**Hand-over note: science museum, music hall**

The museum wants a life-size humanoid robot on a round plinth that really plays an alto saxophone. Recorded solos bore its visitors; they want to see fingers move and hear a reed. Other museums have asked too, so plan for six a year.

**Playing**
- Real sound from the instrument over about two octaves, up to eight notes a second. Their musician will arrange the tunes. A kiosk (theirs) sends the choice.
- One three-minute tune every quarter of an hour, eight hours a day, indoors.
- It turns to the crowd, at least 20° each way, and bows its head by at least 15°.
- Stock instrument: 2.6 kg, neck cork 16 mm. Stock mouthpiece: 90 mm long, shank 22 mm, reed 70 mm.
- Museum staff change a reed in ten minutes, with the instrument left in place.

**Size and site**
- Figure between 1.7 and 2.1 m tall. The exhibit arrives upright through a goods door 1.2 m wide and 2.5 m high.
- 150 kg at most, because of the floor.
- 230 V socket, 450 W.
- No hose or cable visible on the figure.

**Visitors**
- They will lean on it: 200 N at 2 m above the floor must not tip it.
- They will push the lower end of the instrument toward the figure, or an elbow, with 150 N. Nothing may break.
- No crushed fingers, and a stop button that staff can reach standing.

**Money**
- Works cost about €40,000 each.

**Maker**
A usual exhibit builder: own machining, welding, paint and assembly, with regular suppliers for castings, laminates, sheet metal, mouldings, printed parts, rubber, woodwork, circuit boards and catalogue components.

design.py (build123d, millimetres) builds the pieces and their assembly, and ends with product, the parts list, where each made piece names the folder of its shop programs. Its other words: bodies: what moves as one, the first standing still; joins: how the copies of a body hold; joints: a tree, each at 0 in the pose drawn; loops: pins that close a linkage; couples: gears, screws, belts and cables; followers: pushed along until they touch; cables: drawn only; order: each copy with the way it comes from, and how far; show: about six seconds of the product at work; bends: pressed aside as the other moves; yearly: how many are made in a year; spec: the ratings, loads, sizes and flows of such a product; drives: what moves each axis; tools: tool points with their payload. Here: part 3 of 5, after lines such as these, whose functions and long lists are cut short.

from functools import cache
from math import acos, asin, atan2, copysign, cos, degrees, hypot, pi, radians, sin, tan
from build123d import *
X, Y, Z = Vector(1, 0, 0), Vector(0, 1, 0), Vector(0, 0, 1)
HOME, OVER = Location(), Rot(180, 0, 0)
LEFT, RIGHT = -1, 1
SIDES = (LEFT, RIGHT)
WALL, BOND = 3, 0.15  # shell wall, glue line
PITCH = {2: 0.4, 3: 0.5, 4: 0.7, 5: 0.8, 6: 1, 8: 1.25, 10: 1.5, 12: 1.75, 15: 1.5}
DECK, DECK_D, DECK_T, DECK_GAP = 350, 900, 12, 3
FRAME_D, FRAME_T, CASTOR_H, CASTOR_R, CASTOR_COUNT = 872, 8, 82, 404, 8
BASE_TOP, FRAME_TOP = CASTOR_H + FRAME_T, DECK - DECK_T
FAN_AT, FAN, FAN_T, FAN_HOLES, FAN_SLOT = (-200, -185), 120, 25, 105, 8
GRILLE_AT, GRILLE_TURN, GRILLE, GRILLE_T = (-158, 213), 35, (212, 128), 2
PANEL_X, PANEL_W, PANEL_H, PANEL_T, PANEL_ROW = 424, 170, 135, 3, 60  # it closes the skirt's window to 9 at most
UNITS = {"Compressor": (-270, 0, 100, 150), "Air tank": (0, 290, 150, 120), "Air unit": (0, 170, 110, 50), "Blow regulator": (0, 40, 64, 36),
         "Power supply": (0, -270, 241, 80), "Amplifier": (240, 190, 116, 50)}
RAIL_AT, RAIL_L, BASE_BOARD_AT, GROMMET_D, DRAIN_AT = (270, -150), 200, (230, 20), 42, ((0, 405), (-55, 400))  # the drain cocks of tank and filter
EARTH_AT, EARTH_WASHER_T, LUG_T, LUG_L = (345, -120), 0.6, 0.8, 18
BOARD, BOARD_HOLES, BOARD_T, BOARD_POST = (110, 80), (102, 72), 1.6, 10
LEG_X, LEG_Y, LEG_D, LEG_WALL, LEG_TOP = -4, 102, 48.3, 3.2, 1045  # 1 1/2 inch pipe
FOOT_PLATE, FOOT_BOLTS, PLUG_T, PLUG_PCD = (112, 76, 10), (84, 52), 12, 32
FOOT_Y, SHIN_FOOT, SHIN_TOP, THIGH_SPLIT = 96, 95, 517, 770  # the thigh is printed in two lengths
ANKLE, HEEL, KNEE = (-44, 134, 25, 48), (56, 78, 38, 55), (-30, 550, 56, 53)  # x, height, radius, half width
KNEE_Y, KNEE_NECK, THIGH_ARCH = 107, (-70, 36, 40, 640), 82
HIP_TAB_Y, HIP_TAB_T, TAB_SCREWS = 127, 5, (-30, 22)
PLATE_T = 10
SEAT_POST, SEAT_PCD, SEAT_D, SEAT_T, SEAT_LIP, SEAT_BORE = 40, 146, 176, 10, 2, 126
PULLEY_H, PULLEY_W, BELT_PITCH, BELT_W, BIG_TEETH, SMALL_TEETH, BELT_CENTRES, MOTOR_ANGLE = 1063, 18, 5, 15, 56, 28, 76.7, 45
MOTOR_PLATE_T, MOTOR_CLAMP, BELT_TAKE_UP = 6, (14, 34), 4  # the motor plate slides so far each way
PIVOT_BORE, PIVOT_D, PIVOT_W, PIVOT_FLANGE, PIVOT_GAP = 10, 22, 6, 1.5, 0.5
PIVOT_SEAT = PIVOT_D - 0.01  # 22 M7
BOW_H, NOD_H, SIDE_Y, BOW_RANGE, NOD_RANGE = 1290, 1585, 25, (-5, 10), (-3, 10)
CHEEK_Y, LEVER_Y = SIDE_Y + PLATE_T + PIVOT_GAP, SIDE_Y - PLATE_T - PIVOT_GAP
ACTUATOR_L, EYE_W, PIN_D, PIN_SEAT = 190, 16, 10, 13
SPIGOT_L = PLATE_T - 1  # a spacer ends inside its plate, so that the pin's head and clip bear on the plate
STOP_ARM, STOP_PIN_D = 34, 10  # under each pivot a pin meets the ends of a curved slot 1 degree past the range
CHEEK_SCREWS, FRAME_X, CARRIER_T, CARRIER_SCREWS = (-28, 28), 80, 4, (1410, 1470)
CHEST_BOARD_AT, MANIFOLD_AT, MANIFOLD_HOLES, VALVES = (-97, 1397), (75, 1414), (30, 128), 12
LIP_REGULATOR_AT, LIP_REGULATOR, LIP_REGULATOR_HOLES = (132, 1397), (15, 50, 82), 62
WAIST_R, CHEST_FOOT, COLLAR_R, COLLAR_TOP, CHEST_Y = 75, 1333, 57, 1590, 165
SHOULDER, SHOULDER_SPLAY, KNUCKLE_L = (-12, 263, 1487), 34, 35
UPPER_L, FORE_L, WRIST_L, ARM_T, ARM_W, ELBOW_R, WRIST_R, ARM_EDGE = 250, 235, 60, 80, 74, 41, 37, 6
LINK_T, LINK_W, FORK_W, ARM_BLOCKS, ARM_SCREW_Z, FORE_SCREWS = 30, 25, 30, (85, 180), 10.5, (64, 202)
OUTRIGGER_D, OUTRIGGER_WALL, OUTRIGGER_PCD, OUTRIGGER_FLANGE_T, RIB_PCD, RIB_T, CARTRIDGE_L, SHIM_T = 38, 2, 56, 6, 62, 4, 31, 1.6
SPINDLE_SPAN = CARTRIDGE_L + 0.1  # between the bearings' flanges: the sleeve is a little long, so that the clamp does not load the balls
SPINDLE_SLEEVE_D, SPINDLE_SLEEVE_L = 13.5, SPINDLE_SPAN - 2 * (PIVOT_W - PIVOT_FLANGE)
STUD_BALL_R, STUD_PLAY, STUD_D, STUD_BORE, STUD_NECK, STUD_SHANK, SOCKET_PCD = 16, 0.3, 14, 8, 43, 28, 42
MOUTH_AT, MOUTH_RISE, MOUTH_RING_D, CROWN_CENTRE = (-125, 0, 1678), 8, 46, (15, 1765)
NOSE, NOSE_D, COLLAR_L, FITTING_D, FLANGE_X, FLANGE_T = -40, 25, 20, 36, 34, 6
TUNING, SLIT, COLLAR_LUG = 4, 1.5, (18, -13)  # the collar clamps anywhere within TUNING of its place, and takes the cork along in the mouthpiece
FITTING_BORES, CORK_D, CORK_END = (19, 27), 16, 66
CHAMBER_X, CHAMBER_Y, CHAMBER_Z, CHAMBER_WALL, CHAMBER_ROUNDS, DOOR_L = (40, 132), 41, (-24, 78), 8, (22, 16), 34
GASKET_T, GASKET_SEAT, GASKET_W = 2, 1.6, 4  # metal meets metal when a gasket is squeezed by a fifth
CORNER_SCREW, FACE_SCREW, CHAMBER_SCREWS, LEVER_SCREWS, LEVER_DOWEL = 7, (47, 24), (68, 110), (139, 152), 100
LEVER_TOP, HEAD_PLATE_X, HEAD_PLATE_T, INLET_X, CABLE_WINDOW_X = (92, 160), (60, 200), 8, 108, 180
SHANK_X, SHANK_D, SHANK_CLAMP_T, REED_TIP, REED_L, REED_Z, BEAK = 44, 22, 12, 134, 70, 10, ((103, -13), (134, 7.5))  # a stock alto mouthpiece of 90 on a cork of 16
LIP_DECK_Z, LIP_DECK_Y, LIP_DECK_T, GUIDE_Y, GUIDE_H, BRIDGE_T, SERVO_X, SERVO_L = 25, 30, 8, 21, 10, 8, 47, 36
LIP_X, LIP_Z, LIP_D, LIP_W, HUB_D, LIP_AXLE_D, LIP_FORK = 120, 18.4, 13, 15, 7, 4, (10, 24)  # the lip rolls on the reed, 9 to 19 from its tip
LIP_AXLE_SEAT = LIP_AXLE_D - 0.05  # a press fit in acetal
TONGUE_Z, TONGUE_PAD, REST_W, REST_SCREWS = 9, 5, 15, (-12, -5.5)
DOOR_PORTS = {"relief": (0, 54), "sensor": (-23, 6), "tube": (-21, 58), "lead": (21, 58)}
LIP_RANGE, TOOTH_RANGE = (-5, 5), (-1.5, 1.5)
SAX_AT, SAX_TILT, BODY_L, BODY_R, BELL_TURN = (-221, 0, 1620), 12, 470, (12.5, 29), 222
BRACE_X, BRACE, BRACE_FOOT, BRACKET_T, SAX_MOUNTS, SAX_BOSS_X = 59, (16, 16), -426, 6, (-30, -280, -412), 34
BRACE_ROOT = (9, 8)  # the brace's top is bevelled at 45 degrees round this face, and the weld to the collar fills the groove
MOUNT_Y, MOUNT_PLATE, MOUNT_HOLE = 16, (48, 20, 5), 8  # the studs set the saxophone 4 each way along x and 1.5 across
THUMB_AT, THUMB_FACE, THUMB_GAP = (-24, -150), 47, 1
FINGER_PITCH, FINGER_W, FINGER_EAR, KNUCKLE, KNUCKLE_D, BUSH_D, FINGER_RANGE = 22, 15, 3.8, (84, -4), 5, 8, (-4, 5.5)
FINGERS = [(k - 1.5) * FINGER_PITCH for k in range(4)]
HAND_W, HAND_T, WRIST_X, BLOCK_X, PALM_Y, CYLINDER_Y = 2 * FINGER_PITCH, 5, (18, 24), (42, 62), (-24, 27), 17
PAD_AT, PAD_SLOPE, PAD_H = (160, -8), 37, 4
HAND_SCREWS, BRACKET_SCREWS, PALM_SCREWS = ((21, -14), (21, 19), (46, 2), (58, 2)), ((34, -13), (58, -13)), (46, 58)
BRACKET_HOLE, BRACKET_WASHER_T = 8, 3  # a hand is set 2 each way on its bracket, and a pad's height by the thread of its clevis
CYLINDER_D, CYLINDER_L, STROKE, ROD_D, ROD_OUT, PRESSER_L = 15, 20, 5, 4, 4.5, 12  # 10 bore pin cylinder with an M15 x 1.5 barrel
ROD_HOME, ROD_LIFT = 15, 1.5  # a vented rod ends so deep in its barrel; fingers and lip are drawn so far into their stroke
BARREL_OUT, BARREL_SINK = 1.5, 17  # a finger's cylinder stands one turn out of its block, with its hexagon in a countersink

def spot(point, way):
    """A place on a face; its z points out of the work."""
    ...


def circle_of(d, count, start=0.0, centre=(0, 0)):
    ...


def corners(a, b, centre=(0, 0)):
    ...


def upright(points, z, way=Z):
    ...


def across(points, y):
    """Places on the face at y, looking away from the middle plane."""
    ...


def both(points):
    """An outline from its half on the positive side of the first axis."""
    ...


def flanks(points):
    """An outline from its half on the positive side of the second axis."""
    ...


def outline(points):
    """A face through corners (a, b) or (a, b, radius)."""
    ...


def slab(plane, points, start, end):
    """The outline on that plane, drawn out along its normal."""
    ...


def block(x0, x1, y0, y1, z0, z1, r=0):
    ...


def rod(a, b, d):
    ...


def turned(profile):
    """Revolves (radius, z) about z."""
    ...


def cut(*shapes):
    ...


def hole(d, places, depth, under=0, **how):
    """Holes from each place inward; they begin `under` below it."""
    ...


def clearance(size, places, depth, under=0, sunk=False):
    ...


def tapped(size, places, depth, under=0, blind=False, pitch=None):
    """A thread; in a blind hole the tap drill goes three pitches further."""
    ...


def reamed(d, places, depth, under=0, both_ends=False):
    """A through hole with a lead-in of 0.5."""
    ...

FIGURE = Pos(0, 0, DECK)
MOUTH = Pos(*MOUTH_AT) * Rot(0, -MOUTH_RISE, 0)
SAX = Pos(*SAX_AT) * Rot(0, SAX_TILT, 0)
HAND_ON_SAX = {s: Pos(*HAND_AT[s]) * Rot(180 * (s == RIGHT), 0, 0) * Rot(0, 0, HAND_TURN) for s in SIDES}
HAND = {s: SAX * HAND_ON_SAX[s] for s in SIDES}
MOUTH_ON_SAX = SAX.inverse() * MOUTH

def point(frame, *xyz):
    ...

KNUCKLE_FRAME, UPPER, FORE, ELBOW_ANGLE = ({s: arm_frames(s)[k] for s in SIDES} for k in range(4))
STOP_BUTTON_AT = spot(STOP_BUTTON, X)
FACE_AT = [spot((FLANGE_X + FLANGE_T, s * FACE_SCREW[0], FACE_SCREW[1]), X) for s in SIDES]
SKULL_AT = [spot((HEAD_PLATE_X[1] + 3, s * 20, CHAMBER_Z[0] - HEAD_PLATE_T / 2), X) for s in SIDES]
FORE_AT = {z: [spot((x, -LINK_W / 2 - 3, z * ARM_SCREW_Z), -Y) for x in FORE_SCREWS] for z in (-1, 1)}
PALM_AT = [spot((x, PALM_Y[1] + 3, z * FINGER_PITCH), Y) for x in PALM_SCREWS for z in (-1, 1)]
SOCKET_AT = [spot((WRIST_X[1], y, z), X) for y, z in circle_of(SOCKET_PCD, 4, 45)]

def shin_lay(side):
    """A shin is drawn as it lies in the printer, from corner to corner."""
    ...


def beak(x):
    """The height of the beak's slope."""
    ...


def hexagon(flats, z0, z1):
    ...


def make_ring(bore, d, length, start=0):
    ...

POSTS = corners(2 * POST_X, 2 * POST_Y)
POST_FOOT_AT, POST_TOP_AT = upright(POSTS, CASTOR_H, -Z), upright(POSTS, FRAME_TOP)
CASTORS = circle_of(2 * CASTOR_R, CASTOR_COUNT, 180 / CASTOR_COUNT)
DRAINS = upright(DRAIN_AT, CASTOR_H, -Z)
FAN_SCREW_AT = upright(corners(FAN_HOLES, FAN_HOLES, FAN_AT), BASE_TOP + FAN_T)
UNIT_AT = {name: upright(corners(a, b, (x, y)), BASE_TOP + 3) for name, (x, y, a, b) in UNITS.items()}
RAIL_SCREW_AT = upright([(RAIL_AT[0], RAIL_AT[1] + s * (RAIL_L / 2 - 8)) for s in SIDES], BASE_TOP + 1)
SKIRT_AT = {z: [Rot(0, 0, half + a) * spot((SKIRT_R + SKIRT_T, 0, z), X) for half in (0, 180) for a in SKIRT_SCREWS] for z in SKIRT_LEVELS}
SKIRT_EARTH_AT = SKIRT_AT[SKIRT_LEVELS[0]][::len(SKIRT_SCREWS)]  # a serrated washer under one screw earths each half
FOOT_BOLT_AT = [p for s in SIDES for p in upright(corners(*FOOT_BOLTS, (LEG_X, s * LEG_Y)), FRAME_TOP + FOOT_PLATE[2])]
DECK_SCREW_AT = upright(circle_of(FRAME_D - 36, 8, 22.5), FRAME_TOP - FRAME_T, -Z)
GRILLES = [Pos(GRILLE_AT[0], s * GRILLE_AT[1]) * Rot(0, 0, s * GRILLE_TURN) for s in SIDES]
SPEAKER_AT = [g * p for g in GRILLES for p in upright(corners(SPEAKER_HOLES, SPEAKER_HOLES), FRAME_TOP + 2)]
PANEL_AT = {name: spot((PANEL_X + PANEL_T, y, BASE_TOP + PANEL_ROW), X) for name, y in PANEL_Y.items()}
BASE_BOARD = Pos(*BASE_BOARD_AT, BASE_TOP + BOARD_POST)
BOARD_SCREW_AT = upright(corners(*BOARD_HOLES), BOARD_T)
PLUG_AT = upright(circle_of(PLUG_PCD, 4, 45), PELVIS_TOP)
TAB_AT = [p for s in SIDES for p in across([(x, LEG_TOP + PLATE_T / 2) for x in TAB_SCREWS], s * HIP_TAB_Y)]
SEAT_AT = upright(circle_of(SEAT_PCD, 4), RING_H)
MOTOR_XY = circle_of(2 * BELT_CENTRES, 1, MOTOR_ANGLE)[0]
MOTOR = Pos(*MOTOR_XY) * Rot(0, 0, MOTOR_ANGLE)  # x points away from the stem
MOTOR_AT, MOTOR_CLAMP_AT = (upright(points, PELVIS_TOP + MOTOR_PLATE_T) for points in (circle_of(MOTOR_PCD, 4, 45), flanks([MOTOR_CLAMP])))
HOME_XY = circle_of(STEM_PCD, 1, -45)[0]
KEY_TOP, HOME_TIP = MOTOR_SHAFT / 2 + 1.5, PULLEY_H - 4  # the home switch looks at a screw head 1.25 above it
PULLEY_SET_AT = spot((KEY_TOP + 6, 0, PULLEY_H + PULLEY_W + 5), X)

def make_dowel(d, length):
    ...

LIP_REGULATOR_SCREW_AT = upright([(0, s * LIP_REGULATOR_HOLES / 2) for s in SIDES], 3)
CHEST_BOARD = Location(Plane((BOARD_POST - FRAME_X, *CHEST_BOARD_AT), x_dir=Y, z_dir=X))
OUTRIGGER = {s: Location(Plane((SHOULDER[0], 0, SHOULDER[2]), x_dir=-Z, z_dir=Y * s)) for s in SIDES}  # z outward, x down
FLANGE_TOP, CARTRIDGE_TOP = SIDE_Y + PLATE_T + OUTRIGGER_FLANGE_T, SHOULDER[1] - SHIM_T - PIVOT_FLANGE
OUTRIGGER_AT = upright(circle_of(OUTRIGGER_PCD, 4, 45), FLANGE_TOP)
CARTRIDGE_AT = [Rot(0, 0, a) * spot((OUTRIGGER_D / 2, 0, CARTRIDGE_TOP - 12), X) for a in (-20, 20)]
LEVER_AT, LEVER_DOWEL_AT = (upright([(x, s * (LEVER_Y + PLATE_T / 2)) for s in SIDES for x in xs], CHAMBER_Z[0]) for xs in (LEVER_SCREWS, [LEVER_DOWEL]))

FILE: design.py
def make_pin_spacer(inner):
    """Its spigot is pressed into a plate whose inner face is z = 0; its body ends beside the actuator's eye."""
    r, seat, end = PIN_D / 2, PIN_SEAT / 2 + 0.015, EYE_W / 2 + 0.2 - inner
    with BuildPart() as p:
        turned([(r, end), (8, end), (9, end + 1), (9, 0), (seat, 0), (seat, SPIGOT_L - 0.5), (seat - 0.5, SPIGOT_L), (r + 0.5, SPIGOT_L), (r, SPIGOT_L - 0.5)])
    return p.part


def actuator_eye(z):
    return rod((0, -EYE_W / 2, z), (0, EYE_W / 2, z), 20)


def make_actuator_case():
    with BuildPart() as p:
        turned([(9.05, 30), (13, 30), (13, 95), (20, 97), (20, ACTUATOR_L - 14), (7, ACTUATOR_L - 13), (7, ACTUATOR_L - 6), (0, ACTUATOR_L - 6), (0, 85), (9.05, 85)])
        add(actuator_eye(ACTUATOR_L))
        hole(PIN_D + 0.05, across([(0, ACTUATOR_L)], EYE_W), 2 * EYE_W)
    return p.part


def make_actuator_rod():
    with BuildPart() as p:
        turned([(0, 6), (7, 6), (7, 13), (9, 13), (9, 72), (0, 72)])
        add(actuator_eye(0))
        hole(PIN_D + 0.05, across([(0, 0)], EYE_W), 2 * EYE_W)
    return p.part


def make_manifold():
    a, b = MANIFOLD_HOLES
    with BuildPart() as p:
        add([block(-a / 2 - 5, a / 2 + 5, -b / 2 - 4, b / 2 + 4, 0, 3), block(-a / 2 - 5, a / 2 + 5, -b / 2 + 4, b / 2 - 4, 3, 14)])
        add([block(-18, 12, (k - VALVES / 2) * 10 + 0.3, (k + 1 - VALVES / 2) * 10 - 0.3, 14, 30) for k in range(VALVES)])
        clearance(3, upright(corners(a, b), 3), 3)
    return p.part


def make_lip_regulator():
    (a, b, high), foot = LIP_REGULATOR, LIP_REGULATOR_HOLES / 2 + 5
    with BuildPart() as p:
        add([block(-a / 2, a / 2, -foot, foot, 0, 3), block(-a / 2, a / 2, -b / 2, b / 2, 3, 3 + high)])
        clearance(3, LIP_REGULATOR_SCREW_AT, 3)
    return p.part


# ---------------------------------------------------------------- arm links
BLOCK_AT = [spot((x, 0, z * (LINK_T / 2 + PIVOT_GAP + PLATE_T)), Z * z) for z in (-1, 1) for x in (-11, 11)]
STUD_SET_AT = [spot((FORE_L + WRIST_L - STUD_NECK - STUD_SHANK / 2, 0, z * (STUD_D / 2 + 8)), Z * z) for z in (-1, 1)]
MITRE = spot((0, 0, 0), Vector(-cos(radians(SHOULDER_SPLAY)), 0, -sin(radians(SHOULDER_SPLAY))))


def make_outrigger_flange():
    with BuildPart() as p:
        add(make_ring(20, OUTRIGGER_PCD + 16, OUTRIGGER_FLANGE_T, FLANGE_TOP - OUTRIGGER_FLANGE_T))
        clearance(5, OUTRIGGER_AT, OUTRIGGER_FLANGE_T)
    return p.part


def make_outrigger_tube():
    with BuildPart() as p:
        add(make_ring(OUTRIGGER_D - 2 * OUTRIGGER_WALL, OUTRIGGER_D, CARTRIDGE_TOP - 2.5 - FLANGE_TOP, FLANGE_TOP))
        clearance(4, CARTRIDGE_AT, OUTRIGGER_WALL + 1)
    return p.part


def make_shoulder_rib():
    with BuildPart() as p:
        add(make_ring(OUTRIGGER_D + 0.3, RIB_PCD + 14, RIB_T, CHEST_Y - RIB_T))
        tapped(4, upright(circle_of(RIB_PCD, 4), CHEST_Y), RIB_T)
        hole(9.5, OUTRIGGER_AT, RIB_T, FLANGE_TOP - CHEST_Y)  # the flange screws go in through these
    return p.part


def make_cartridge():
    r, seat, top, low = OUTRIGGER_D / 2 - OUTRIGGER_WALL - 0.15, PIVOT_SEAT / 2, CARTRIDGE_TOP, CARTRIDGE_TOP - CARTRIDGE_L
    with BuildPart() as p:
        turned([(seat, low + 0.5), (seat + 0.5, low), (r - 1, low), (r, low + 1), (r, top - 2.5), (OUTRIGGER_D / 2, top - 2.5), (OUTRIGGER_D / 2, top), (seat + 0.5, top), (seat, top - 0.5)])
        tapped(4, CARTRIDGE_AT, 6.5, OUTRIGGER_WALL)
    return p.part


def make_spindle_sleeve():
    """Between the inner rings of a cartridge's bearings."""
    return make_ring(PIVOT_BORE + 0.1, SPINDLE_SLEEVE_D, SPINDLE_SLEEVE_L, -SPINDLE_SLEEVE_L / 2)


def make_knuckle():
    lean, half = LINK_T / 2 * tan(radians(SHOULDER_SPLAY)), LINK_T / 2
    with BuildPart() as p:
        extrude(Plane.XZ * outline([(-lean, half), (lean, -half), (KNUCKLE_L + 12, -half), (KNUCKLE_L + 12, half)]), amount=LINK_W / 2, both=True)
        tapped(8, [MITRE], 15, blind=True)
        tapped(8, [Pos(KNUCKLE_L, 0, half)], LINK_T)
    return p.part


def make_fork_plate():
    with BuildPart() as p:
        with BuildSketch(Plane.XY.offset(-PLATE_T / 2)):
            with Locations((0, 0), (UPPER_L, 0)):
                Circle(17)
            with Locations((UPPER_L / 2, 0)):
                Rectangle(UPPER_L, FORK_W)
            with Locations((sum(ARM_BLOCKS) / 2, 0)):
                SlotOverall(50, 14, mode=Mode.SUBTRACT)
        extrude(amount=PLATE_T)
        reamed(PIVOT_SEAT, upright([(0, 0), (UPPER_L, 0)], PLATE_T / 2), PLATE_T, both_ends=True)
        reamed(5, upright([(x, 0) for x in ARM_BLOCKS], PLATE_T / 2), PLATE_T, both_ends=True)
        clearance(6, upright([(x + q.position.X, 0) for x in ARM_BLOCKS for q in BLOCK_AT[:2]], PLATE_T / 2), PLATE_T)
    return p.part


def make_arm_block():
    with BuildPart() as p:
        Box(40, FORK_W, LINK_T + 2 * PIVOT_GAP)
        tapped(6, BLOCK_AT[2:], LINK_T + 2 * PIVOT_GAP, PLATE_T)
        reamed(5, [Pos(0, 0, LINK_T / 2 + PIVOT_GAP)], LINK_T + 2 * PIVOT_GAP)
        tapped(3, across([(0, z * ARM_SCREW_Z) for z in (-1, 1)], FORK_W / 2), 8, blind=True)
    return p.part


def slot(a, b, width):
    return outline([(x, y, width / 2) for x, y in flanks([(a, width / 2), (b, width / 2)])])


def link_slots():
    """One saves weight; the hose turns into the stud through the other."""
    return [slot(76, 162, 12), slot(174, FORE_L + WRIST_L - STUD_NECK - STUD_SHANK + 2, 15)]


def make_forearm_link():
    end = FORE_L + WRIST_L - STUD_NECK
    with BuildPart() as p:
        with BuildSketch(Plane.XZ):
            add(outline(flanks([(-12, LINK_T / 2), (end, LINK_T / 2)])))
            add(link_slots(), mode=Mode.SUBTRACT)
        extrude(amount=LINK_W / 2, both=True)
        tapped(8, [Pos(0, 0, LINK_T / 2)], LINK_T)
        tapped(3, FORE_AT[1] + FORE_AT[-1], 8, 3, blind=True)
        hole(STUD_D, [spot((end, 0, 0), X)], STUD_SHANK + 4, ream=STUD_D, exact=True)
        tapped(5, STUD_SET_AT, 9)
    return p.part

def make_ball_stud():
    r, fit, neck, bore = STUD_BALL_R, STUD_D / 2 - 0.02, 6, STUD_BORE / 2
    nose = (r * r - 9 * 9) ** 0.5
    with BuildPart() as p:
        with BuildSketch(Plane.XZ):
            Circle(r)
            add(outline([(0, 0), (0, -STUD_NECK - STUD_SHANK), (fit - 0.5, -STUD_NECK - STUD_SHANK), (fit, 0.5 - STUD_NECK - STUD_SHANK), (fit, -STUD_NECK), (9, -STUD_NECK), (9, 3 - STUD_NECK), (neck, 7 - STUD_NECK), (neck, 0)]))
            add(outline([(bore, -80), (30, -80), (30, nose), (bore + 3, nose), (bore, nose - 3)]), mode=Mode.INTERSECT)
        revolve(axis=Axis.Z)
    return p.part


# ---------------------------------------------------------------- hands
HAND_SCREW_AT = [p for z in (-1, 1) for p in upright(HAND_SCREWS, z * (HAND_W + HAND_T), Z * z)]
BRACKET_AT = upright(BRACKET_SCREWS, -HAND_W - HAND_T - BRACKET_T, -Z)
CYLINDER_AT = [Location(Plane((BLOCK_X[1] + BARREL_OUT, CYLINDER_Y, z), x_dir=-Y, z_dir=X)) for z in FINGERS]
PAD = spot(PAD_AT, Vector(-sin(radians(PAD_SLOPE)), -cos(radians(PAD_SLOPE))))
CLEVIS_L = KNUCKLE[0] - BLOCK_X[1] - BARREL_OUT - ROD_OUT


def make_hand_side():
    with BuildPart() as p:
        extrude(outline([(14, PALM_Y[0], 4), (14, PALM_Y[1], 2), (64, PALM_Y[1], 2), (72, 7, 6), (92, 4, 6), (92, -12, 6), (64, PALM_Y[0], 10)]), amount=HAND_T / 2, both=True)
        clearance(3, upright(HAND_SCREWS, HAND_T / 2), HAND_T)
        tapped(4, upright(BRACKET_SCREWS, HAND_T / 2), HAND_T)
        reamed(KNUCKLE_D, upright([KNUCKLE], HAND_T / 2), HAND_T)
    return p.part


def make_wrist_plate():
    with BuildPart() as p:
        with BuildSketch(Plane.YZ.offset(WRIST_X[0])):
            add(outline(flanks([(PALM_Y[0], HAND_W), (PALM_Y[1] - 1, HAND_W)])))
            Circle(12, mode=Mode.SUBTRACT)
        extrude(amount=WRIST_X[1] - WRIST_X[0])
        clearance(3, SOCKET_AT, WRIST_X[1] - WRIST_X[0])
        tapped(3, [q for q in HAND_SCREW_AT if q.position.X < WRIST_X[1]], 8, HAND_T, blind=True)
    return p.part


def make_cylinder_block():
    with BuildPart() as p:
        add(block(*BLOCK_X, PALM_Y[1] - 30, PALM_Y[1], -HAND_W, HAND_W))
        tapped(CYLINDER_D, CYLINDER_AT, CYLINDER_L, BARREL_OUT)
        hole(CYLINDER_D - 2, [spot((BLOCK_X[0], CYLINDER_Y, z), -X) for z in FINGERS], 1, countersink=BARREL_SINK)
        tapped(3, [q for q in HAND_SCREW_AT if q.position.X > WRIST_X[1]], 8, HAND_T, blind=True)
        tapped(3, PALM_AT, 8, 3, blind=True)
    return p.part


def finger_outline():
    (x, y), slope = PAD_AT, tan(radians(PAD_SLOPE))
    u, v = KNUCKLE
    return [(u - 7, v - 7, 6.5), (u + 8, v - 7, 6.5), (98, 10, 4), (125, 12, 4), (x - 17, y + 17 * slope, 4), (x + 8, y - 8 * slope, 3), (x + 14, y + 2, 4), (151, 13, 1), (147, 13.5, 3.5), (144, 17.5, 1),
            (130, 23.5, 1), (126, 22.8, 3.5), (122, 25, 1), (u - 5.5, 23, 4), (u - 5.5, 8, 4)]


def finger_step():
    """Room for the clevis on each side of the ear."""
    (x, _), y = KNUCKLE, CYLINDER_Y
    return outline([(x - 10, y - 7, 3.5), (x + 9, y - 7, 3.5), (x + 9, y + 11, 3.5), (x - 10, y + 11, 3.5)])


def finger_slot():
    with BuildSketch() as sketch:
        with Locations((KNUCKLE[0], CYLINDER_Y)):
            SlotCenterToCenter(1.2, 4.1, rotation=90)
    return sketch.face()


def make_finger():
    with BuildPart() as p:
        extrude(outline(finger_outline()), amount=FINGER_W / 2, both=True)
        for z in (-1, 1):
            extrude(Pos(0, 0, z * FINGER_EAR / 2) * finger_step(), amount=FINGER_W, dir=Z * z, mode=Mode.SUBTRACT)
        extrude(finger_slot(), amount=FINGER_W, both=True, mode=Mode.SUBTRACT)
        reamed(BUSH_D, upright([KNUCKLE], FINGER_W / 2), FINGER_W)
    return p.part


def make_finger_bush():
    r, half = BUSH_D / 2 - 0.02, FINGER_PITCH / 2 - 0.1
    with BuildPart() as p:
        turned([(KNUCKLE_D / 2, -half), (r - 0.4, -half), (r, 0.4 - half), (r, half - 0.4), (r - 0.4, half), (KNUCKLE_D / 2, half)])
    return p.part


def make_finger_pad():
    with BuildPart() as p:
        Cylinder(5, PAD_H, align=(Align.CENTER, Align.CENTER, Align.MIN))
        fillet(p.edges().sort_by(Axis.Z)[-1], 3.5)
    return p.part


def make_cylinder():
    """The barrel; its front face is z = 0, and its barb for 2 x 1.2 tube points along x."""
    with BuildPart() as p:
        add([rod((0, 0, -CYLINDER_L), (0, 0, 0), CYLINDER_D), hexagon(12, -CYLINDER_L - 6, -CYLINDER_L), rod((0, 0, -CYLINDER_L - 3), (10, 0, -CYLINDER_L - 3), 1.5)])
        hole(ROD_D + 0.05, [Location()], 18)
    return p.part


def make_cylinder_rod():
    return make_dowel(ROD_D, 25)


def make_clevis():
    """DIN 71752 G4 x 8."""
    with BuildPart() as p:
        add(block(-4, 4, -4, 4, 0, CLEVIS_L + 5, 1))
        cut(block(-5, 5, -2, 2, 8, 30))
        hole(ROD_D, [spot((0, 0, 0), -Z)], 8)
        hole(4, across([(0, CLEVIS_L)], 5), 10)
    return p.part


def make_presser(nose):
    with BuildPart() as p:
        turned([(0, 0), (4.6, 0), (5, 0.4), (5, PRESSER_L, nose), (0, PRESSER_L)])
        tapped(ROD_D, [spot((0, 0, 0), -Z)], 7.5, blind=True)
    return p.part


# ---------------------------------------------------------------- brace and mouth
THUMB = Location(Plane((THUMB_FACE, *THUMB_AT), x_dir=-Z, z_dir=-X))
SAX_STUD_AT = [spot((SAX_BOSS_X, s * MOUNT_Y, z), X) for z in SAX_MOUNTS for s in SIDES]
MOUNT_X = BRACE_X - BRACE[0] / 2
COLLAR_AT = upright([(NOSE + COLLAR_L * k / 4, COLLAR_LUG[0]) for k in (1, 3)], COLLAR_LUG[1], -Z)
DOOR_X = CHAMBER_X[1] + DOOR_L
DOOR_FLOOR, LIP_DECK_TOP = DOOR_X - CHAMBER_WALL, LIP_DECK_Z + LIP_DECK_T
BRIDGE_Z = LIP_DECK_TOP + GUIDE_H
CORNERS = [(s * (CHAMBER_Y - CORNER_SCREW), z) for s in SIDES for z in (CHAMBER_Z[0] + CORNER_SCREW, CHAMBER_Z[1] - CORNER_SCREW)]
FLANGE_AT, DOOR_AT = ([spot((x, y, z), way) for y, z in CORNERS] for x, way in ((FLANGE_X, -X), (DOOR_X, X)))
CHAMBER_AT = upright([(x, s * (CHAMBER_Y - CORNER_SCREW)) for s in SIDES for x in CHAMBER_SCREWS], CHAMBER_Z[0] - HEAD_PLATE_T, -Z)
LIP_DECK_AT = [spot((DOOR_X, s * 20, LIP_DECK_Z + LIP_DECK_T / 2), X) for s in SIDES]
REST_AT = [spot((DOOR_X, 0, z), X) for z in REST_SCREWS]
PORT_AT = {name: spot((DOOR_X, *yz), X) for name, yz in DOOR_PORTS.items()}
SHANK_CLAMP_AT = upright([(SHANK_X + SHANK_CLAMP_T / 2, s * 22) for s in SIDES], LIP_DECK_TOP)
PINCH_AT = spot((SHANK_X + SHANK_CLAMP_T / 2, SHANK_D / 2 + 6, -7), -Z)
GUIDE_AT = upright([(LIP_X + x, s * GUIDE_Y) for s in SIDES for x in (-20, 20)], LIP_DECK_TOP + 3)
BRIDGE_AT = [p for s in SIDES for p in upright(corners(10, 15, (LIP_X, s * GUIDE_Y)), BRIDGE_Z + BRIDGE_T)]
SERVO_AT = upright(corners(16, 29, (SERVO_X + SERVO_L - 14, 0)), LIP_DECK_TOP + 3)
LINK_SCREW_AT = Pos(LIP_X - 19, 0, BRIDGE_Z + BRIDGE_T)
TOOTH = Location(Plane((LIP_X, 0, LIP_DECK_TOP + 4 + ROD_LIFT), x_dir=-Y, z_dir=-Z))
LIP = spot((LIP_X, 0, LIP_Z), Y)
TONGUE = Location(Plane((DOOR_FLOOR, 0, TONGUE_Z), x_dir=Y, z_dir=-X))
INLET = spot((INLET_X, 0, CHAMBER_Z[0]), -Z)


def brace_top(x):
    """The height at which the brace meets the collar's flat."""
    flat = point(MOUTH_ON_SAX, 0, 0, -FITTING_D / 2)
    return flat.Z + (x - flat.X) * tan(radians(SAX_TILT + MOUTH_RISE))


def brace_end():
    return Pos(BRACE_X, 0, brace_top(BRACE_X)) * Rot(0, -SAX_TILT - MOUTH_RISE, 0)


def make_brace():
    a, b = BRACE_X - BRACE[0] / 2, BRACE_X + BRACE[0] / 2
    with BuildPart() as p:
        extrude(Plane.XZ * outline([(a, BRACE_FOOT), (b, BRACE_FOOT), (b, brace_top(b)), (a, brace_top(a))]), amount=BRACE[1] / 2, both=True)
        with BuildSketch(brace_end()):
            Rectangle(*BRACE_ROOT)
        extrude(amount=BRACE_FOOT - brace_top(b), taper=-45, mode=Mode.INTERSECT)  # the bevel for the weld
    return p.part


def make_brace_foot():
    with BuildPart() as p:
        add(block(SAX_BOSS_X + 2, BRACE_X + BRACE[0] / 2 + 2, -BRACE[1] / 2 - 2, BRACE[1] / 2 + 2, BRACE_FOOT - 4, BRACE_FOOT, 2))
    return p.part


def make_mount_plate():
    with BuildPart() as p:
        with BuildSketch(Plane.YZ.offset(MOUNT_X)):
            RectangleRounded(*MOUNT_PLATE[:2], 6)
            with Locations(*[(s * MOUNT_Y, 0) for s in SIDES]):
                Circle(MOUNT_HOLE / 2, mode=Mode.SUBTRACT)
        extrude(amount=-MOUNT_PLATE[2])
    return p.part


def collar_outline():
    r, (y, z) = FITTING_D / 2, COLLAR_LUG
    return Plane.YZ.offset(NOSE) * outline([(-11, -r, 2), (10, -r, 2), (y - 5.5, z, 1), (y + 5, z, 2), (y + 5, 8, 3), (12, r, 22), (-r, r, r - 0.5), (-r, -8, 10)])


def slit():
    return block(-100, 100, 0, 50, -SLIT / 2, SLIT / 2)


def make_brace_collar():
    with BuildPart() as p:
        extrude(collar_outline(), amount=COLLAR_L)
        reamed(NOSE_D, [spot((NOSE, 0, 0), -X)], COLLAR_L)
        cut(slit())
        clearance(5, COLLAR_AT, -COLLAR_LUG[1] - SLIT / 2)
        tapped(5, COLLAR_AT, 15 - COLLAR_LUG[1])
    return p.part


def make_hand_bracket(side):
    hand, (a, b) = HAND_ON_SAX[side], (BRACE_X - BRACE[0] / 2 - 0.1, BRACE_X + BRACE[0] / 2 + 0.1)
    near, far = side * BRACE[1] / 2, -side * BRACE[1] / 2
    seat = [(q.X, q.Y, 6) for q in (point(hand, 26, PALM_Y[0], 0), point(hand, 26, -4, 0), point(hand, 67, -4, 0))]
    levels = sorted(point(hand, 0, 0, -HAND_W - HAND_T - t).Z for t in (0, BRACKET_T))
    with BuildPart() as p:
        add(slab(Plane.XY, [*seat, (a - 7, side * 36, 30), (a - 7, far, 2), (a, far), (a, near), (b, near), (b, far), (b + 7, far, 2), (b + 7, side * 50, 40)], *levels))
        hole(BRACKET_HOLE, [hand * q for q in BRACKET_AT], BRACKET_T)
    return p.part


def make_thumb_bracket():
    y, z = THUMB_AT
    with BuildPart() as p:
        extrude(Plane.YZ.offset(BRACE_X - 3) * outline([(-BRACE[1] / 2, z - 14), (y - 14, z - 14, 10), (y - 14, z + 14, 10), (-BRACE[1] / 2, z + 14)]), amount=6)
        tapped(CYLINDER_D, [spot((BRACE_X + 3, y, z), X)], 6)
    return p.part


def make_mouth_fitting():
    r, nose, end, step, (narrow, wide) = FITTING_D / 2, NOSE_D / 2 - 0.025, NOSE - TUNING / 2, NOSE + COLLAR_L + TUNING, [d / 2 for d in FITTING_BORES]
    with BuildPart() as p:
        add(Solid.revolve(outline([(end, narrow), (end, nose - 0.5), (end + 0.5, nose), (step, nose), (step, r - 1), (step + 1, r), (FLANGE_X, r), (FLANGE_X, wide), (0, wide), (0, narrow)]), 360, Axis.X))
    return p.part


def chamber_outline(inset=0):
    y, (low, top) = CHAMBER_Y - inset, CHAMBER_Z
    return both([(y, low + inset, CORNER_SCREW - inset), (y, top - inset, CORNER_SCREW - inset)])


def chamber_bore(more=0):
    t, (low, top) = CHAMBER_WALL - more, CHAMBER_Z
    return both([(CHAMBER_Y - t, low + t, CHAMBER_ROUNDS[0] + more), (CHAMBER_Y - t, top - t, CHAMBER_ROUNDS[1] + more)])


def make_mouth_flange():
    y, (low, top), (ear_y, ear_z) = CHAMBER_Y, CHAMBER_Z, FACE_SCREW
    with BuildPart() as p:
        add(slab(Plane.YZ, both([(y, low, CORNER_SCREW), (y, ear_z - 14, 3), (ear_y + 7, ear_z - 6, 4), (ear_y + 7, ear_z + 6, 4), (y, ear_z + 14, 3), (y, top, CORNER_SCREW)]), FLANGE_X, FLANGE_X + FLANGE_T))
        hole(FITTING_BORES[0], [spot((FLANGE_X, 0, 0), -X)], FLANGE_T)
        clearance(5, FLANGE_AT, FLANGE_T)
        clearance(4, FACE_AT, FLANGE_T)
    return p.part


def make_chamber():
    """A frame that is open at both ends. The whole mouthpiece lies in it, so the air's only way out is past the reed."""
    a, b = CHAMBER_X
    with BuildPart() as p:
        add(slab(Plane.YZ, chamber_outline(), a, b))
        cut(slab(Plane.YZ, chamber_bore(), a, b), *[slab(Plane.YZ, chamber_bore(GASKET_W), x, x + GASKET_SEAT) for x in (a, b - GASKET_SEAT)])
        tapped(5, FLANGE_AT, 12, FLANGE_T, blind=True)
        tapped(5, DOOR_AT, 13, DOOR_L, blind=True)
        tapped(4, CHAMBER_AT, 10, HEAD_PLATE_T, blind=True)
        tapped(14, [INLET], CHAMBER_WALL + 1, pitch=1.5)
    return p.part


def make_head_plate():
    (a, b), y = HEAD_PLATE_X, CHAMBER_Y
    with BuildPart() as p:
        with BuildSketch(Plane.XY.offset(CHAMBER_Z[0] - HEAD_PLATE_T)):
            add(outline(flanks([(a, y, 8), (CHAMBER_X[1] + 24, y, 10), (b, 27, 3)])))
            with Locations((INLET_X, 0)):
                Circle(12, mode=Mode.SUBTRACT)
            with Locations((CABLE_WINDOW_X, 0)):
                RectangleRounded(22, 28, 8, mode=Mode.SUBTRACT)
        extrude(amount=HEAD_PLATE_T)
        clearance(5, LEVER_AT, HEAD_PLATE_T, sunk=True)
        reamed(5, [q * Pos(0, 0, -HEAD_PLATE_T) * OVER for q in LEVER_DOWEL_AT], HEAD_PLATE_T)
        clearance(4, CHAMBER_AT, HEAD_PLATE_T)
        tapped(4, SKULL_AT, 8, 3, blind=True)
    return p.part


def make_diaphragm():
    """The front gasket; its hole grips the neck's cork."""
    with BuildPart() as p:
        add(slab(Plane.YZ, chamber_bore(GASKET_W - 0.2), CHAMBER_X[0], CHAMBER_X[0] + GASKET_T))
        hole(CORK_D - 0.6, [spot((CHAMBER_X[0], 0, 0), -X)], GASKET_T)
    return p.part


def make_door_gasket():
    with BuildPart() as p:
        add(slab(Plane.YZ, chamber_bore(GASKET_W - 0.2), CHAMBER_X[1] - GASKET_T, CHAMBER_X[1]))
        cut(slab(Plane.YZ, chamber_bore(), *CHAMBER_X))
    return p.part


def make_door():
    """It carries mouthpiece, lip and tongue. With the skull cover and its four screws off, it draws them off the cork and out of the head for a change of reed."""
    with BuildPart() as p:
        add(slab(Plane.YZ, chamber_outline(0.5), CHAMBER_X[1], DOOR_X))
        cut(slab(Plane.YZ, chamber_bore(), CHAMBER_X[1], DOOR_FLOOR))
        clearance(5, DOOR_AT, DOOR_L)
        clearance(4, LIP_DECK_AT, CHAMBER_WALL)
        clearance(3, REST_AT, CHAMBER_WALL)
        tapped(CYLINDER_D, [spot((DOOR_X, 0, TONGUE_Z), X)], CHAMBER_WALL)
        tapped(14, [PORT_AT["relief"]], CHAMBER_WALL, pitch=1.5)
        tapped(8, [PORT_AT["lead"]], CHAMBER_WALL)
        tapped(5, [PORT_AT["sensor"], PORT_AT["tube"]], CHAMBER_WALL)
    return p.part


def make_lip_deck():
    with BuildPart() as p:
        with BuildSketch(Plane.XY.offset(LIP_DECK_Z)):
            add(outline(flanks([(SHANK_X, LIP_DECK_Y, 4), (DOOR_FLOOR, LIP_DECK_Y, 1)])))
            with Locations((LIP_X, 0)):
                RectangleRounded(LIP_FORK[0] + 2 * LIP_RANGE[1] + 4, LIP_FORK[1] + 0.6, 1.5, mode=Mode.SUBTRACT)  # it keeps the fork from turning
        extrude(amount=LIP_DECK_T)
        clearance(4, SHANK_CLAMP_AT, LIP_DECK_T)
        tapped(3, GUIDE_AT + SERVO_AT, LIP_DECK_T, 3)
        tapped(4, LIP_DECK_AT, 10, CHAMBER_WALL, blind=True)
    return p.part


def shank_clamp_outline():
    r, y, z = SHANK_D / 2 + 4, PINCH_AT.position.Y, PINCH_AT.position.Z
    return Plane.YZ.offset(SHANK_X) * outline([(-r, -r, r - 1), (r - 6, -r, 10), (y - 4.5, z, 1), (y + 5, z, 2), (y + 5, 6, 4), (27, 12, 4), (27, LIP_DECK_Z), (-27, LIP_DECK_Z), (-27, 12, 4), (-r, 4, 4)])


def make_shank_clamp():
    with BuildPart() as p:
        extrude(shank_clamp_outline(), amount=SHANK_CLAMP_T)
        reamed(SHANK_D, [spot((SHANK_X + SHANK_CLAMP_T, 0, 0), X)], SHANK_CLAMP_T)
        cut(slit())
        clearance(4, [PINCH_AT], -PINCH_AT.position.Z - SLIT / 2)
        tapped(4, [PINCH_AT], 18, blind=True)
        tapped(4, SHANK_CLAMP_AT, 10, LIP_DECK_T, blind=True)
    return p.part


def make_beak_rest():
    """The upper teeth: the beak lies on its slope, which squares the reed to the lip and stops the mouthpiece when the cork goes in."""
    a, b = LIP_X - 8, LIP_X
    with BuildPart() as p:
        add(slab(Plane.XZ, [(a, beak(a), 0.5), (b, beak(b), 2), (DOOR_FLOOR, beak(b)), (DOOR_FLOOR, -15.5), (b + 10, -15.5, 6), (a, beak(a) - 3, 1)], -REST_W / 2, REST_W / 2))
        tapped(3, REST_AT, 10, CHAMBER_WALL, blind=True)
    return p.part


def make_lip_fork():
    (t, w), top, throat, gap = LIP_FORK, TOOTH.position.Z - ROD_OUT, LIP_Z + LIP_D / 2 + 0.7, LIP_W / 2 + 0.3
    with BuildPart() as p:
        add(slab(Plane.YZ, both([(gap, throat, 0.5), (gap, LIP_Z - 4.5, 0.5), (w / 2, LIP_Z - 4.5, 1), (w / 2, top - 3, 1), (7, top, 1)]), LIP_X - t / 2, LIP_X + t / 2))
        reamed(LIP_AXLE_SEAT, across([(LIP_X, LIP_Z)], w / 2), w)
        tapped(ROD_D, [Pos(LIP_X, 0, top)], top - throat)
    return p.part


def make_lip():
    """A silicone tyre, stretched over its hub."""
    return make_ring(HUB_D, LIP_D, LIP_W, -LIP_W / 2)


def make_lip_hub():
    return make_ring(LIP_AXLE_D + 0.1, HUB_D + 0.4, LIP_W + 0.2, -LIP_W / 2 - 0.1)


def guide_section(more=0):
    return both([(4.5 + more, -more), (4.5 + more, 3.5 + more), (3.7 + more, 4.3), (4.5 + more, 5.1 - more), (4.5 + more, 6.5 + more)])


def make_guide_rail():
    """MGN9."""
    with BuildPart() as p:
        extrude(Plane.YZ * outline(guide_section()), amount=26, both=True)
        places = upright([(-20, 0), (20, 0)], 6.5)
        hole(6, places, 3.5)
        clearance(3, places, 6.5)
    return p.part


def make_guide_block():
    with BuildPart() as p:
        add(block(-14.5, 14.5, -10, 10, 2, GUIDE_H))
        extrude(Plane.YZ * outline(guide_section(0.03)), amount=20, both=True, mode=Mode.SUBTRACT)
        hole(3, upright(corners(10, 15), GUIDE_H), 3)
    return p.part


def make_bridge():
    with BuildPart() as p:
        extrude(Plane.XY.offset(BRIDGE_Z) * outline(flanks([(LIP_X - 25, 7, 5), (LIP_X - 13, 8, 4), (LIP_X - 13, GUIDE_Y + 10.5, 4), (LIP_X + 13, GUIDE_Y + 10.5, 4)])), amount=BRIDGE_T)
        clearance(3, BRIDGE_AT, BRIDGE_T)
        clearance(4, [LINK_SCREW_AT], BRIDGE_T)
        tapped(CYLINDER_D, [Pos(LIP_X, 0, BRIDGE_Z + BRIDGE_T)], BRIDGE_T)
    return p.part


def make_servo_case():
    face = SERVO_X + SERVO_L
    with BuildPart() as p:
        add([block(SERVO_X, face, -11, 11, LIP_DECK_TOP, LIP_DECK_TOP + 15), block(face - 26, face - 2, -18, 18, LIP_DECK_TOP, LIP_DECK_TOP + 3)])
        hole(7.05, [spot((face, 0, BRIDGE_Z - 4.5), X)], 26)
        clearance(3, SERVO_AT, 3)
    return p.part


def make_servo_rod():
    x = LINK_SCREW_AT.position.X
    with BuildPart() as p:
        add([rod((x - 4, 0, BRIDGE_Z - 4.5), (SERVO_X + 20, 0, BRIDGE_Z - 4.5), 7), block(x - 5, x + 5, -5, 5, BRIDGE_Z - 9, BRIDGE_Z, 2)])
        hole(4, [LINK_SCREW_AT], 9, BRIDGE_T)
    return p.part


def make_port(thread, bore, d, length):
    """A screw-in hose tail, gland, valve or sensor; its shoulder bears on z = 0."""
    with BuildPart() as p:
        turned([(bore / 2, -7), (thread / 2, -7), (thread / 2, 0), (thread / 2 + 2.5, 0), (thread / 2 + 2.5, 6), (d / 2, 6), (d / 2, length), (bore / 2, length)])
    return p.part


def make_tube_union():
    """A barb for 2 x 1.2 tube at each end."""
    with BuildPart() as p:
        turned([(0, -12), (0.75, -12), (0.75, -8), (2.5, -8), (2.5, 0), (4, 0), (4, 3), (0.75, 3), (0.75, 7), (0, 7)])
    return p.part


# ---------------------------------------------------------------- the parts list: material or catalogue name, and each copy's body and place
STEEL, SHEET, TURNED, STAINLESS, ALU, ACETAL = "mild steel S235", "steel DC01", "free-cutting steel 11SMnPb30", "stainless steel 304", "aluminium 6061-T6", "acetal (POM)"
NYLON = "PA12"
WHITE, BLUE, BLACK, BEIGE, GOLD = "#f2f1ea paint", "#1560c8 paint", "black paint", "#b9a88c paint", "#d9a521 brass"
BRIGHT, BARE, BARE_STEEL, ZINC, DARK = "aluminium", "stainless steel", "steel", "zinc steel", "blackened steel"
NAME, FACE_UP = {LEFT: "left", RIGHT: "right"}, {LEFT: OVER, RIGHT: HOME}
PIECES, AT, BODIES = {}, {}, {"ground": []}


def listed(name, places):
    AT[name] = [p for some in places.values() for p in some]
    numbers = iter(range(1, len(AT[name]) + 1))
    for body, some in places.items():
        BODIES.setdefault(body, []).extend(f"{name}-{next(numbers)}" for _ in some)


def made(name, material, finish, places):
    PIECES[name] = {"folder": name.lower().replace(" ", "_"), "material": material, "finish": finish}
    listed(name, places)


def bought(name, what, places, grams=None, finish=None, **more):
    PIECES[name] = {"bought": what, **({"grams": grams} if grams else {}), **({"finish": finish} if finish else {}), **more}
    listed(name, places)


def female(d, place, start, end, pitch=None):
    return {"male": False, "d": d, "pitch": pitch or PITCH[d], "from": point(place, 0, 0, start), "to": point(place, 0, 0, end)}


def male(d, start, end, pitch=None):
    return {**female(d, HOME, start, end, pitch), "male": True}


def on(frame, places):
    return [frame * p for p in places]


def without(places, taken):
    return [p for p in places if all((p.position - q.position).length > 1 for q in taken)]


def grouped(pairs):
    places = {}
    for body, place in pairs:
        places.setdefault(body, []).append(place)
    return places


def pair(inner):
    """Two upright plates whose inner faces are so far from the middle."""
    return [Pos(0, s * (inner + PLATE_T / 2)) for s in SIDES]


def pins(body, points, inner):
    return {body: on(FIGURE, across(points, inner + PLATE_T))}


def pin_spacers(body, points, inner):
    return {body: [FIGURE * p for xz in points for s in SIDES for p in across([xz], s * inner)]}


def stop_pins(height, inner):
    return on(FIGURE, [p * OVER for s in SIDES for p in across([(0, height - STOP_ARM)], s * (inner + PLATE_T))])


def disc_places(size, y):
    return [Pos(0, s * y) * p for s in SIDES for face in SIDES for p in across([size[:2]], face * size[3])]


def cap_places(x):
    return [spot((x, 0, z * ARM_T / 2), Z * z) for z in (-1, 1)]


def on_boards(places):
    return {"ground": on(BASE_BOARD, places), "chest": on(FIGURE * CHEST_BOARD, places)}


def in_arms(link, frames, places):
    return {f"{NAME[s]} {link}": on(FIGURE * frames[s], places) for s in SIDES}


def in_hands(places):
    return [FIGURE * HAND[s] * p for s in SIDES for p in places]


def finger_row(side):
    """Offsets across the hand, from the top finger down."""
    return [-side * z for z in FINGERS[::-1]]


def on_fingers(place):
    return {f"{NAME[s]} finger {k + 1}": [FIGURE * HAND[s] * Pos(0, 0, z) * place] for s in SIDES for k, z in enumerate(finger_row(s))}


LEGS = [Pos(LEG_X, s * LEG_Y, DECK) * Rot(0, 0, 180 * (s == LEFT)) for s in SIDES]
FORK_Z = LINK_T / 2 + PIVOT_GAP + PLATE_T
ARM_BLOCK_AT = {s: [FIGURE * UPPER[s] * Pos(x, 0) * Rot(0, 0, 90 - 90 * y) for x, y in zip(ARM_BLOCKS, (-s, s))] for s in SIDES}
MANIFOLD = Location(Plane((-FRAME_X, *MANIFOLD_AT), x_dir=Y, z_dir=X))
GUIDES = [Pos(LIP_X, s * GUIDE_Y, LIP_DECK_TOP) for s in SIDES]
BOW_ACTUATOR, NOD_ACTUATOR = (f"self-locking linear actuator 24 V 36 W, {rating}, stroke 20, with potentiometer and adjustable limit switches" for rating in ("1000 N, holding 2500 N at rest, 12 mm/s", "2500 N, holding 3500 N at rest, 5 mm/s"))
# Bearings: the body of the housing, the body of the shaft, the place
PIVOTS = [(a, b, FIGURE * p) for a, b, z, y in (("waist", "chest", BOW_H, CHEEK_Y), ("chest", "head", NOD_H, SIDE_Y)) for s in SIDES for p in across([(0, z)], s * (y + PLATE_T))]
PIVOTS += [(f"{NAME[s]} upper arm", f"{NAME[s]} {link}", FIGURE * UPPER[s] * spot((x, 0, z * FORK_Z), Z * z)) for s in SIDES for x, link in ((0, "knuckle"), (UPPER_L, "forearm")) for z in (-1, 1)]
SPINDLES = [("chest", f"{NAME[s]} knuckle", FIGURE * OUTRIGGER[s] * p) for s in SIDES for p in (Pos(0, 0, CARTRIDGE_TOP), Pos(0, 0, CARTRIDGE_TOP - SPINDLE_SPAN) * OVER)]
# Air cylinders: the body of the barrel, the body of the rod, the place
CYLINDERS = [("head", f"{NAME[s]} finger rod {k + 1}", FIGURE * HAND[s] * p) for s in SIDES for k, p in enumerate(CYLINDER_AT[::s])]
CYLINDERS += [("head", "thumb", FIGURE * SAX * THUMB), ("head", "tongue", FIGURE * MOUTH * TONGUE), ("lip carriage", "tooth", FIGURE * MOUTH * TOOTH)]
CYLINDER_SEATS = (BRACE_X + 3 - THUMB_FACE, CHAMBER_WALL, BRIDGE_Z + BRIDGE_T - TOOTH.position.Z)  # how far behind its face each single cylinder's lock nut bears
CLEVIS_PINS = [(body, p * Location(Plane((0, -4 * s, ROD_OUT + CLEVIS_L), x_dir=X, z_dir=Y * -s))) for (_, body, p), s in zip(CYLINDERS, [LEFT] * 4 + [RIGHT] * 4)]

# Plinth
made("Base plate", STEEL, BLACK, {"ground": [HOME]})
made("Top plate", STEEL, BLACK, {"ground": [HOME]})
made("Frame post", STEEL, ZINC, {"ground": upright(POSTS, BASE_TOP)})
bought("Post foot screw", "ISO4762 M8x25", {"ground": POST_FOOT_AT})
bought("Post top screw", "ISO10642 M8x25", {"ground": POST_TOP_AT})
made("Connector panel", STEEL, BLACK, {"ground": [HOME]})
bought("Castor", "levelling castor GD-60S, M12 stem, 280 kg", {"ground": [Pos(x, y) * Rot(0, 0, degrees(atan2(y, x))) for x, y in CASTORS]}, 620, "grey paint", threads=[male(12, CASTOR_H, CASTOR_H + 22)])
bought("Castor nut", "ISO4032 M12", {"ground": upright(CASTORS, BASE_TOP)})
bought("Compressor", "quiet oil-free brushless compressor 24 V 180 W, 20 l/min at 4 bar, with soft start limited to 8 A, unloader valve and pressure switch at 6 bar, on rubber mounts", {"ground": [Pos(*UNITS["Compressor"][:2], BASE_TOP)]}, 3800, "grey paint")
bought("Air tank", "air tank 2 l, 8 bar, with safety valve and drain port", {"ground": [Pos(*UNITS["Air tank"][:2], BASE_TOP)]}, 1700, "blue paint")
bought("Air unit", "filter regulator with a 25 ml bowl, drain port for 6 tube and dump valve 24 V 2 W", {"ground": [Pos(*UNITS["Air unit"][:2], BASE_TOP)]}, 550, "aluminium")
bought("Blow regulator", "electronic pressure regulator 0 to 10 kPa, 100 l/min at most, 24 V 3 W, RS-485", {"ground": [Pos(*UNITS["Blow regulator"][:2], BASE_TOP)]}, 350, "grey plastic")
bought("Power supply", "enclosed power supply 230 V to 24 V 450 W with fuse", {"ground": [Pos(*UNITS["Power supply"][:2], BASE_TOP)]}, 850, "zinc steel")
bought("Amplifier", "audio amplifier 24 V 2 x 15 W", {"ground": [Pos(*UNITS["Amplifier"][:2], BASE_TOP)]}, 180, "black paint")
bought("Unit screw", "ISO4762 M4x10", {"ground": [p for places in UNIT_AT.values() for p in places]})
bought("Drain cock", "screw-in drain cock M14 x 1.5 with barb for 6 tube", {"ground": DRAINS}, 45, "brass", threads=[male(14, 0, -9, 1.5)])
bought("Fan", "axial fan 120 x 25, 24 V 3 W", {"ground": [Pos(*FAN_AT, BASE_TOP)]}, 160, "black plastic")
bought("Fan screw", "ISO4762 M4x30", {"ground": FAN_SCREW_AT})
bought("DIN rail", "DIN rail 35 x 7.5", {"ground": [Pos(*RAIL_AT, BASE_TOP)]}, 45, "zinc steel")
bought("Rail screw", "ISO7380 M4x8", {"ground": RAIL_SCREW_AT})
bought("Breaker", "residual-current breaker with overcurrent trip 230 V 6 A 30 mA, with rail clip", {"ground": [Pos(RAIL_AT[0], RAIL_AT[1] - 25, BASE_TOP)]}, 200, "white plastic")
bought("Safety relay", "safety relay 24 V with manual reset, inputs for a stop loop and a safety edge, contacts 16 A, with rail clip", {"ground": [Pos(RAIL_AT[0], RAIL_AT[1] + 20, BASE_TOP)]}, 280, "yellow plastic")
bought("Fuse block", "fuse terminal block, 3 ways, with blade fuses of 10, 10 and 1 A and rail clip", {"ground": [Pos(RAIL_AT[0], RAIL_AT[1] + 54, BASE_TOP)]}, 50, "grey plastic")
bought("Branch fuse block", "fuse terminal block, 3 ways, with blade fuses of 3, 1 and 1 A and rail clip", {"ground": [Pos(RAIL_AT[0], RAIL_AT[1] + 77, BASE_TOP)]}, 50, "grey plastic")
bought("Earth lock washer", "serrated lock washer DIN 6798 A 5.3", {"ground": upright([EARTH_AT], BASE_TOP)}, 0.3, "zinc steel")
bought("Earth lug", "crimped ring lug M5 for 2.5 mm2", {"ground": [Pos(*EARTH_AT, BASE_TOP + EARTH_WASHER_T) * Rot(0, 0, 90)]}, 1.2, "brass")
bought("Earth screw", "ISO4762 M5x8", {"ground": upright([EARTH_AT], BASE_TOP + EARTH_WASHER_T + LUG_T)})
bought("Mains inlet", "keyed mains inlet 230 V 10 A, 3 poles, with terminal boot", {"ground": [PANEL_AT["inlet"]]}, 45, "black plastic", threads=[male(22, 0, -12, 1)])
bought("Mains switch", "rotary mains switch 230 V 10 A, 2 poles, with terminal boot", {"ground": [PANEL_AT["mains"]]}, 45, "black plastic", threads=[male(22, 0, -12, 1)])
bought("Reset button", "push button switch 24 V, 1 NO", {"ground": [PANEL_AT["reset"]]}, 45, "blue plastic", threads=[male(22, 0, -12, 1)])
bought("Kiosk socket", "keyed socket for RS-485, line audio and the loop of the kiosk's stop button, 10 poles", {"ground": [PANEL_AT["kiosk"]]}, 45, "nickel", threads=[male(22, 0, -12, 1)])
bought("Panel nut", "lock nut M22 x 1", {"ground": [p * Pos(0, 0, -PANEL_T) * OVER for p in PANEL_AT.values()] + [FIGURE * STOP_BUTTON_AT * Pos(0, 0, -WALL) * OVER]}, 6, "nickel", threads=[female(22, HOME, 0, 4, 1)])
made("Drive board", "FR4", "green plastic", on_boards([HOME]))
bought("Board post", "hexagon spacer M3 x 10, male and female", on_boards([p * Pos(0, 0, -BOARD_T - BOARD_POST) for p in BOARD_SCREW_AT]), 2, "brass", threads=[male(3, 0, -4), female(3, HOME, BOARD_POST, BOARD_POST - 6)])

bought("Board screw", "ISO7380 M3x6", on_boards(BOARD_SCREW_AT))
bought("Speaker", "4 inch full-range speaker 8 ohm 15 W", {"ground": [g * Pos(0, 0, FRAME_TOP) for g in GRILLES]}, 520, "black paint")
bought("Speaker screw", "ISO7380 M4x10", {"ground": SPEAKER_AT})
made("Front deck", "plywood", BEIGE, {"ground": [HOME]})
made("Back deck", "plywood", BEIGE, {"ground": [HOME]})
bought("Deck screw", "WOOD 4x16", {"ground": DECK_SCREW_AT})
made("Grille", SHEET, BLACK, {"ground": [g * Pos(0, 0, DECK - GRILLE_T) for g in GRILLES]})
made("Front skirt", SHEET, BLACK, {"ground": [Rot(0, 0, 180)]})
made("Back skirt", SHEET, BLACK, {"ground": [HOME]})
bought("Skirt lock washer", "serrated lock washer DIN 6798 A 4.3", {"ground": SKIRT_EARTH_AT}, 0.2, DARK)
bought("Skirt screw", "ISO7380 M4x10", {"ground": [p for places in SKIRT_AT.values() for p in without(places, SKIRT_EARTH_AT)] + [p * Pos(0, 0, 0.5) for p in SKIRT_EARTH_AT]}, finish=DARK)

# Legs
made("Foot plate", STAINLESS, BARE, {"ground": [Pos(LEG_X, s * LEG_Y, FRAME_TOP) for s in SIDES]})
made("Leg tube", STAINLESS, BARE, {"ground": LEGS})
made("Leg plug", STAINLESS, BARE, {"ground": LEGS})
bought("Foot bolt", "ISO4762 M10x30", {"ground": FOOT_BOLT_AT})
bought("Foot nut", "ISO7040 M10", {"ground": [p * Pos(0, 0, -FOOT_PLATE[2] - FRAME_T) * OVER for p in FOOT_BOLT_AT]})
bought("Grommet", "push-in rubber grommet for a 42 hole", {"ground": upright([(LEG_X, s * LEG_Y) for s in SIDES], FRAME_TOP - FRAME_T, -Z) + [FIGURE * Pos(0, 0, LEG_TOP) * OVER]}, 5, "black rubber", material="rubber")
made("Left foot", NYLON, WHITE, {"ground": on(FIGURE, [Pos(0, LEFT * FOOT_Y)])})
made("Left shin", NYLON, WHITE, {"ground": on(FIGURE, [shin_lay(LEFT).inverse()])})
made("Left shin plate", NYLON, BLUE, {"ground": [FIGURE]})
made("Left lower thigh", NYLON, WHITE, {"ground": [FIGURE]})
made("Left upper thigh", NYLON, WHITE, {"ground": [FIGURE]})
made("Right foot", NYLON, WHITE, {"ground": on(FIGURE, [Pos(0, RIGHT * FOOT_Y)])})
made("Right shin", NYLON, WHITE, {"ground": on(FIGURE, [shin_lay(RIGHT).inverse()])})
made("Right shin plate", NYLON, BLUE, {"ground": [FIGURE]})
made("Right lower thigh", NYLON, WHITE, {"ground": [FIGURE]})
made("Right upper thigh", NYLON, WHITE, {"ground": [FIGURE]})
made("Knee", NYLON, WHITE, {"ground": on(FIGURE, [Pos(0, s * KNEE_Y) for s in SIDES])})
made("Instep plate", NYLON, BLUE, {"ground": on(FIGURE, [Pos(0, s * FOOT_Y) for s in SIDES])})
made("Knee disc", NYLON, BLUE, {"ground": on(FIGURE, disc_places(KNEE, KNEE_Y))})
made("Heel disc", NYLON, BLUE, {"ground": on(FIGURE, disc_places(HEEL, FOOT_Y))})
made("Ankle disc", NYLON, BLUE, {"ground": on(FIGURE, disc_places(ANKLE, FOOT_Y))})

# Pelvis and waist turn
made("Pelvis plate", STEEL, ZINC, {"ground": [FIGURE]})
bought("Leg screw", "ISO4762 M6x20", {"ground": on(FIGURE, [Pos(LEG_X, s * LEG_Y) * p for s in SIDES for p in PLUG_AT])})
made("Hip tab", STEEL, ZINC, {"ground": on(FIGURE, [Pos(0, s * (HIP_TAB_Y - HIP_TAB_T / 2)) for s in SIDES])})
bought("Tab screw", "ISO4762 M5x12", {"ground": on(FIGURE, TAB_AT)})
bought("Turn motor", "planetary gear motor 24 V 60 W, 50 : 1, with encoder", {"ground": on(FIGURE, [MOTOR])}, 1250, "black paint", threads=[female(5, p, -MOTOR_PLATE_T, -MOTOR_PLATE_T - 12) for p in MOTOR_AT])
bought("Turn motor shaft", "planetary gear motor 24 V 60 W, 50 : 1, with encoder", {"motor shaft": on(FIGURE, [Pos(*MOTOR_XY)])}, 60, "steel")
made("Motor plate", STEEL, ZINC, {"ground": on(FIGURE, [MOTOR])})
bought("Motor screw", "ISO10642 M5x16", {"ground": on(FIGURE, on(MOTOR, MOTOR_AT))})
bought("Motor plate screw", "ISO4762 M6x16", {"ground": on(FIGURE, on(MOTOR, MOTOR_CLAMP_AT))})
bought("Small pulley", "HTD 5M pulley, 28 teeth, 12 bore with keyway", {"motor shaft": on(FIGURE, [Pos(*MOTOR_XY)])}, 75, "aluminium", threads=[female(4, PULLEY_SET_AT, 0.5, -5.7)])
bought("Pulley set screw", "ISO4026 M4x6", {"motor shaft": on(FIGURE, [Pos(*MOTOR_XY) * PULLEY_SET_AT])})
bought("Belt", "toothed belt HTD 370-5M-15", {"ground": on(FIGURE, [Rot(0, 0, MOTOR_ANGLE)])}, 22, "black rubber", material="rubber")
bought("Home switch", "inductive proximity switch M8 x 1, 5 V", {"ground": on(FIGURE, [Pos(*HOME_XY, HOME_TIP - 30)])}, 15, "nickel", threads=[male(8, 0, 30, 1)])
bought("Home switch nut", "ISO4035 M8x1", {"ground": on(FIGURE, [Pos(*HOME_XY, LEG_TOP) * OVER])})
made("Seat post", ALU, BRIGHT, {"ground": on(FIGURE, [p * Pos(0, 0, -SEAT_T - SEAT_POST) for p in SEAT_AT])})
made("Ring seat", ALU, BRIGHT, {"ground": [FIGURE]})
bought("Seat screw", "ISO10642 M6x60", {"ground": on(FIGURE, SEAT_AT)})
bought("Waist ring outer", "sealed crossed-roller bearing RU124, 80 x 165 x 22", {"ground": [FIGURE]}, 1550, "steel")
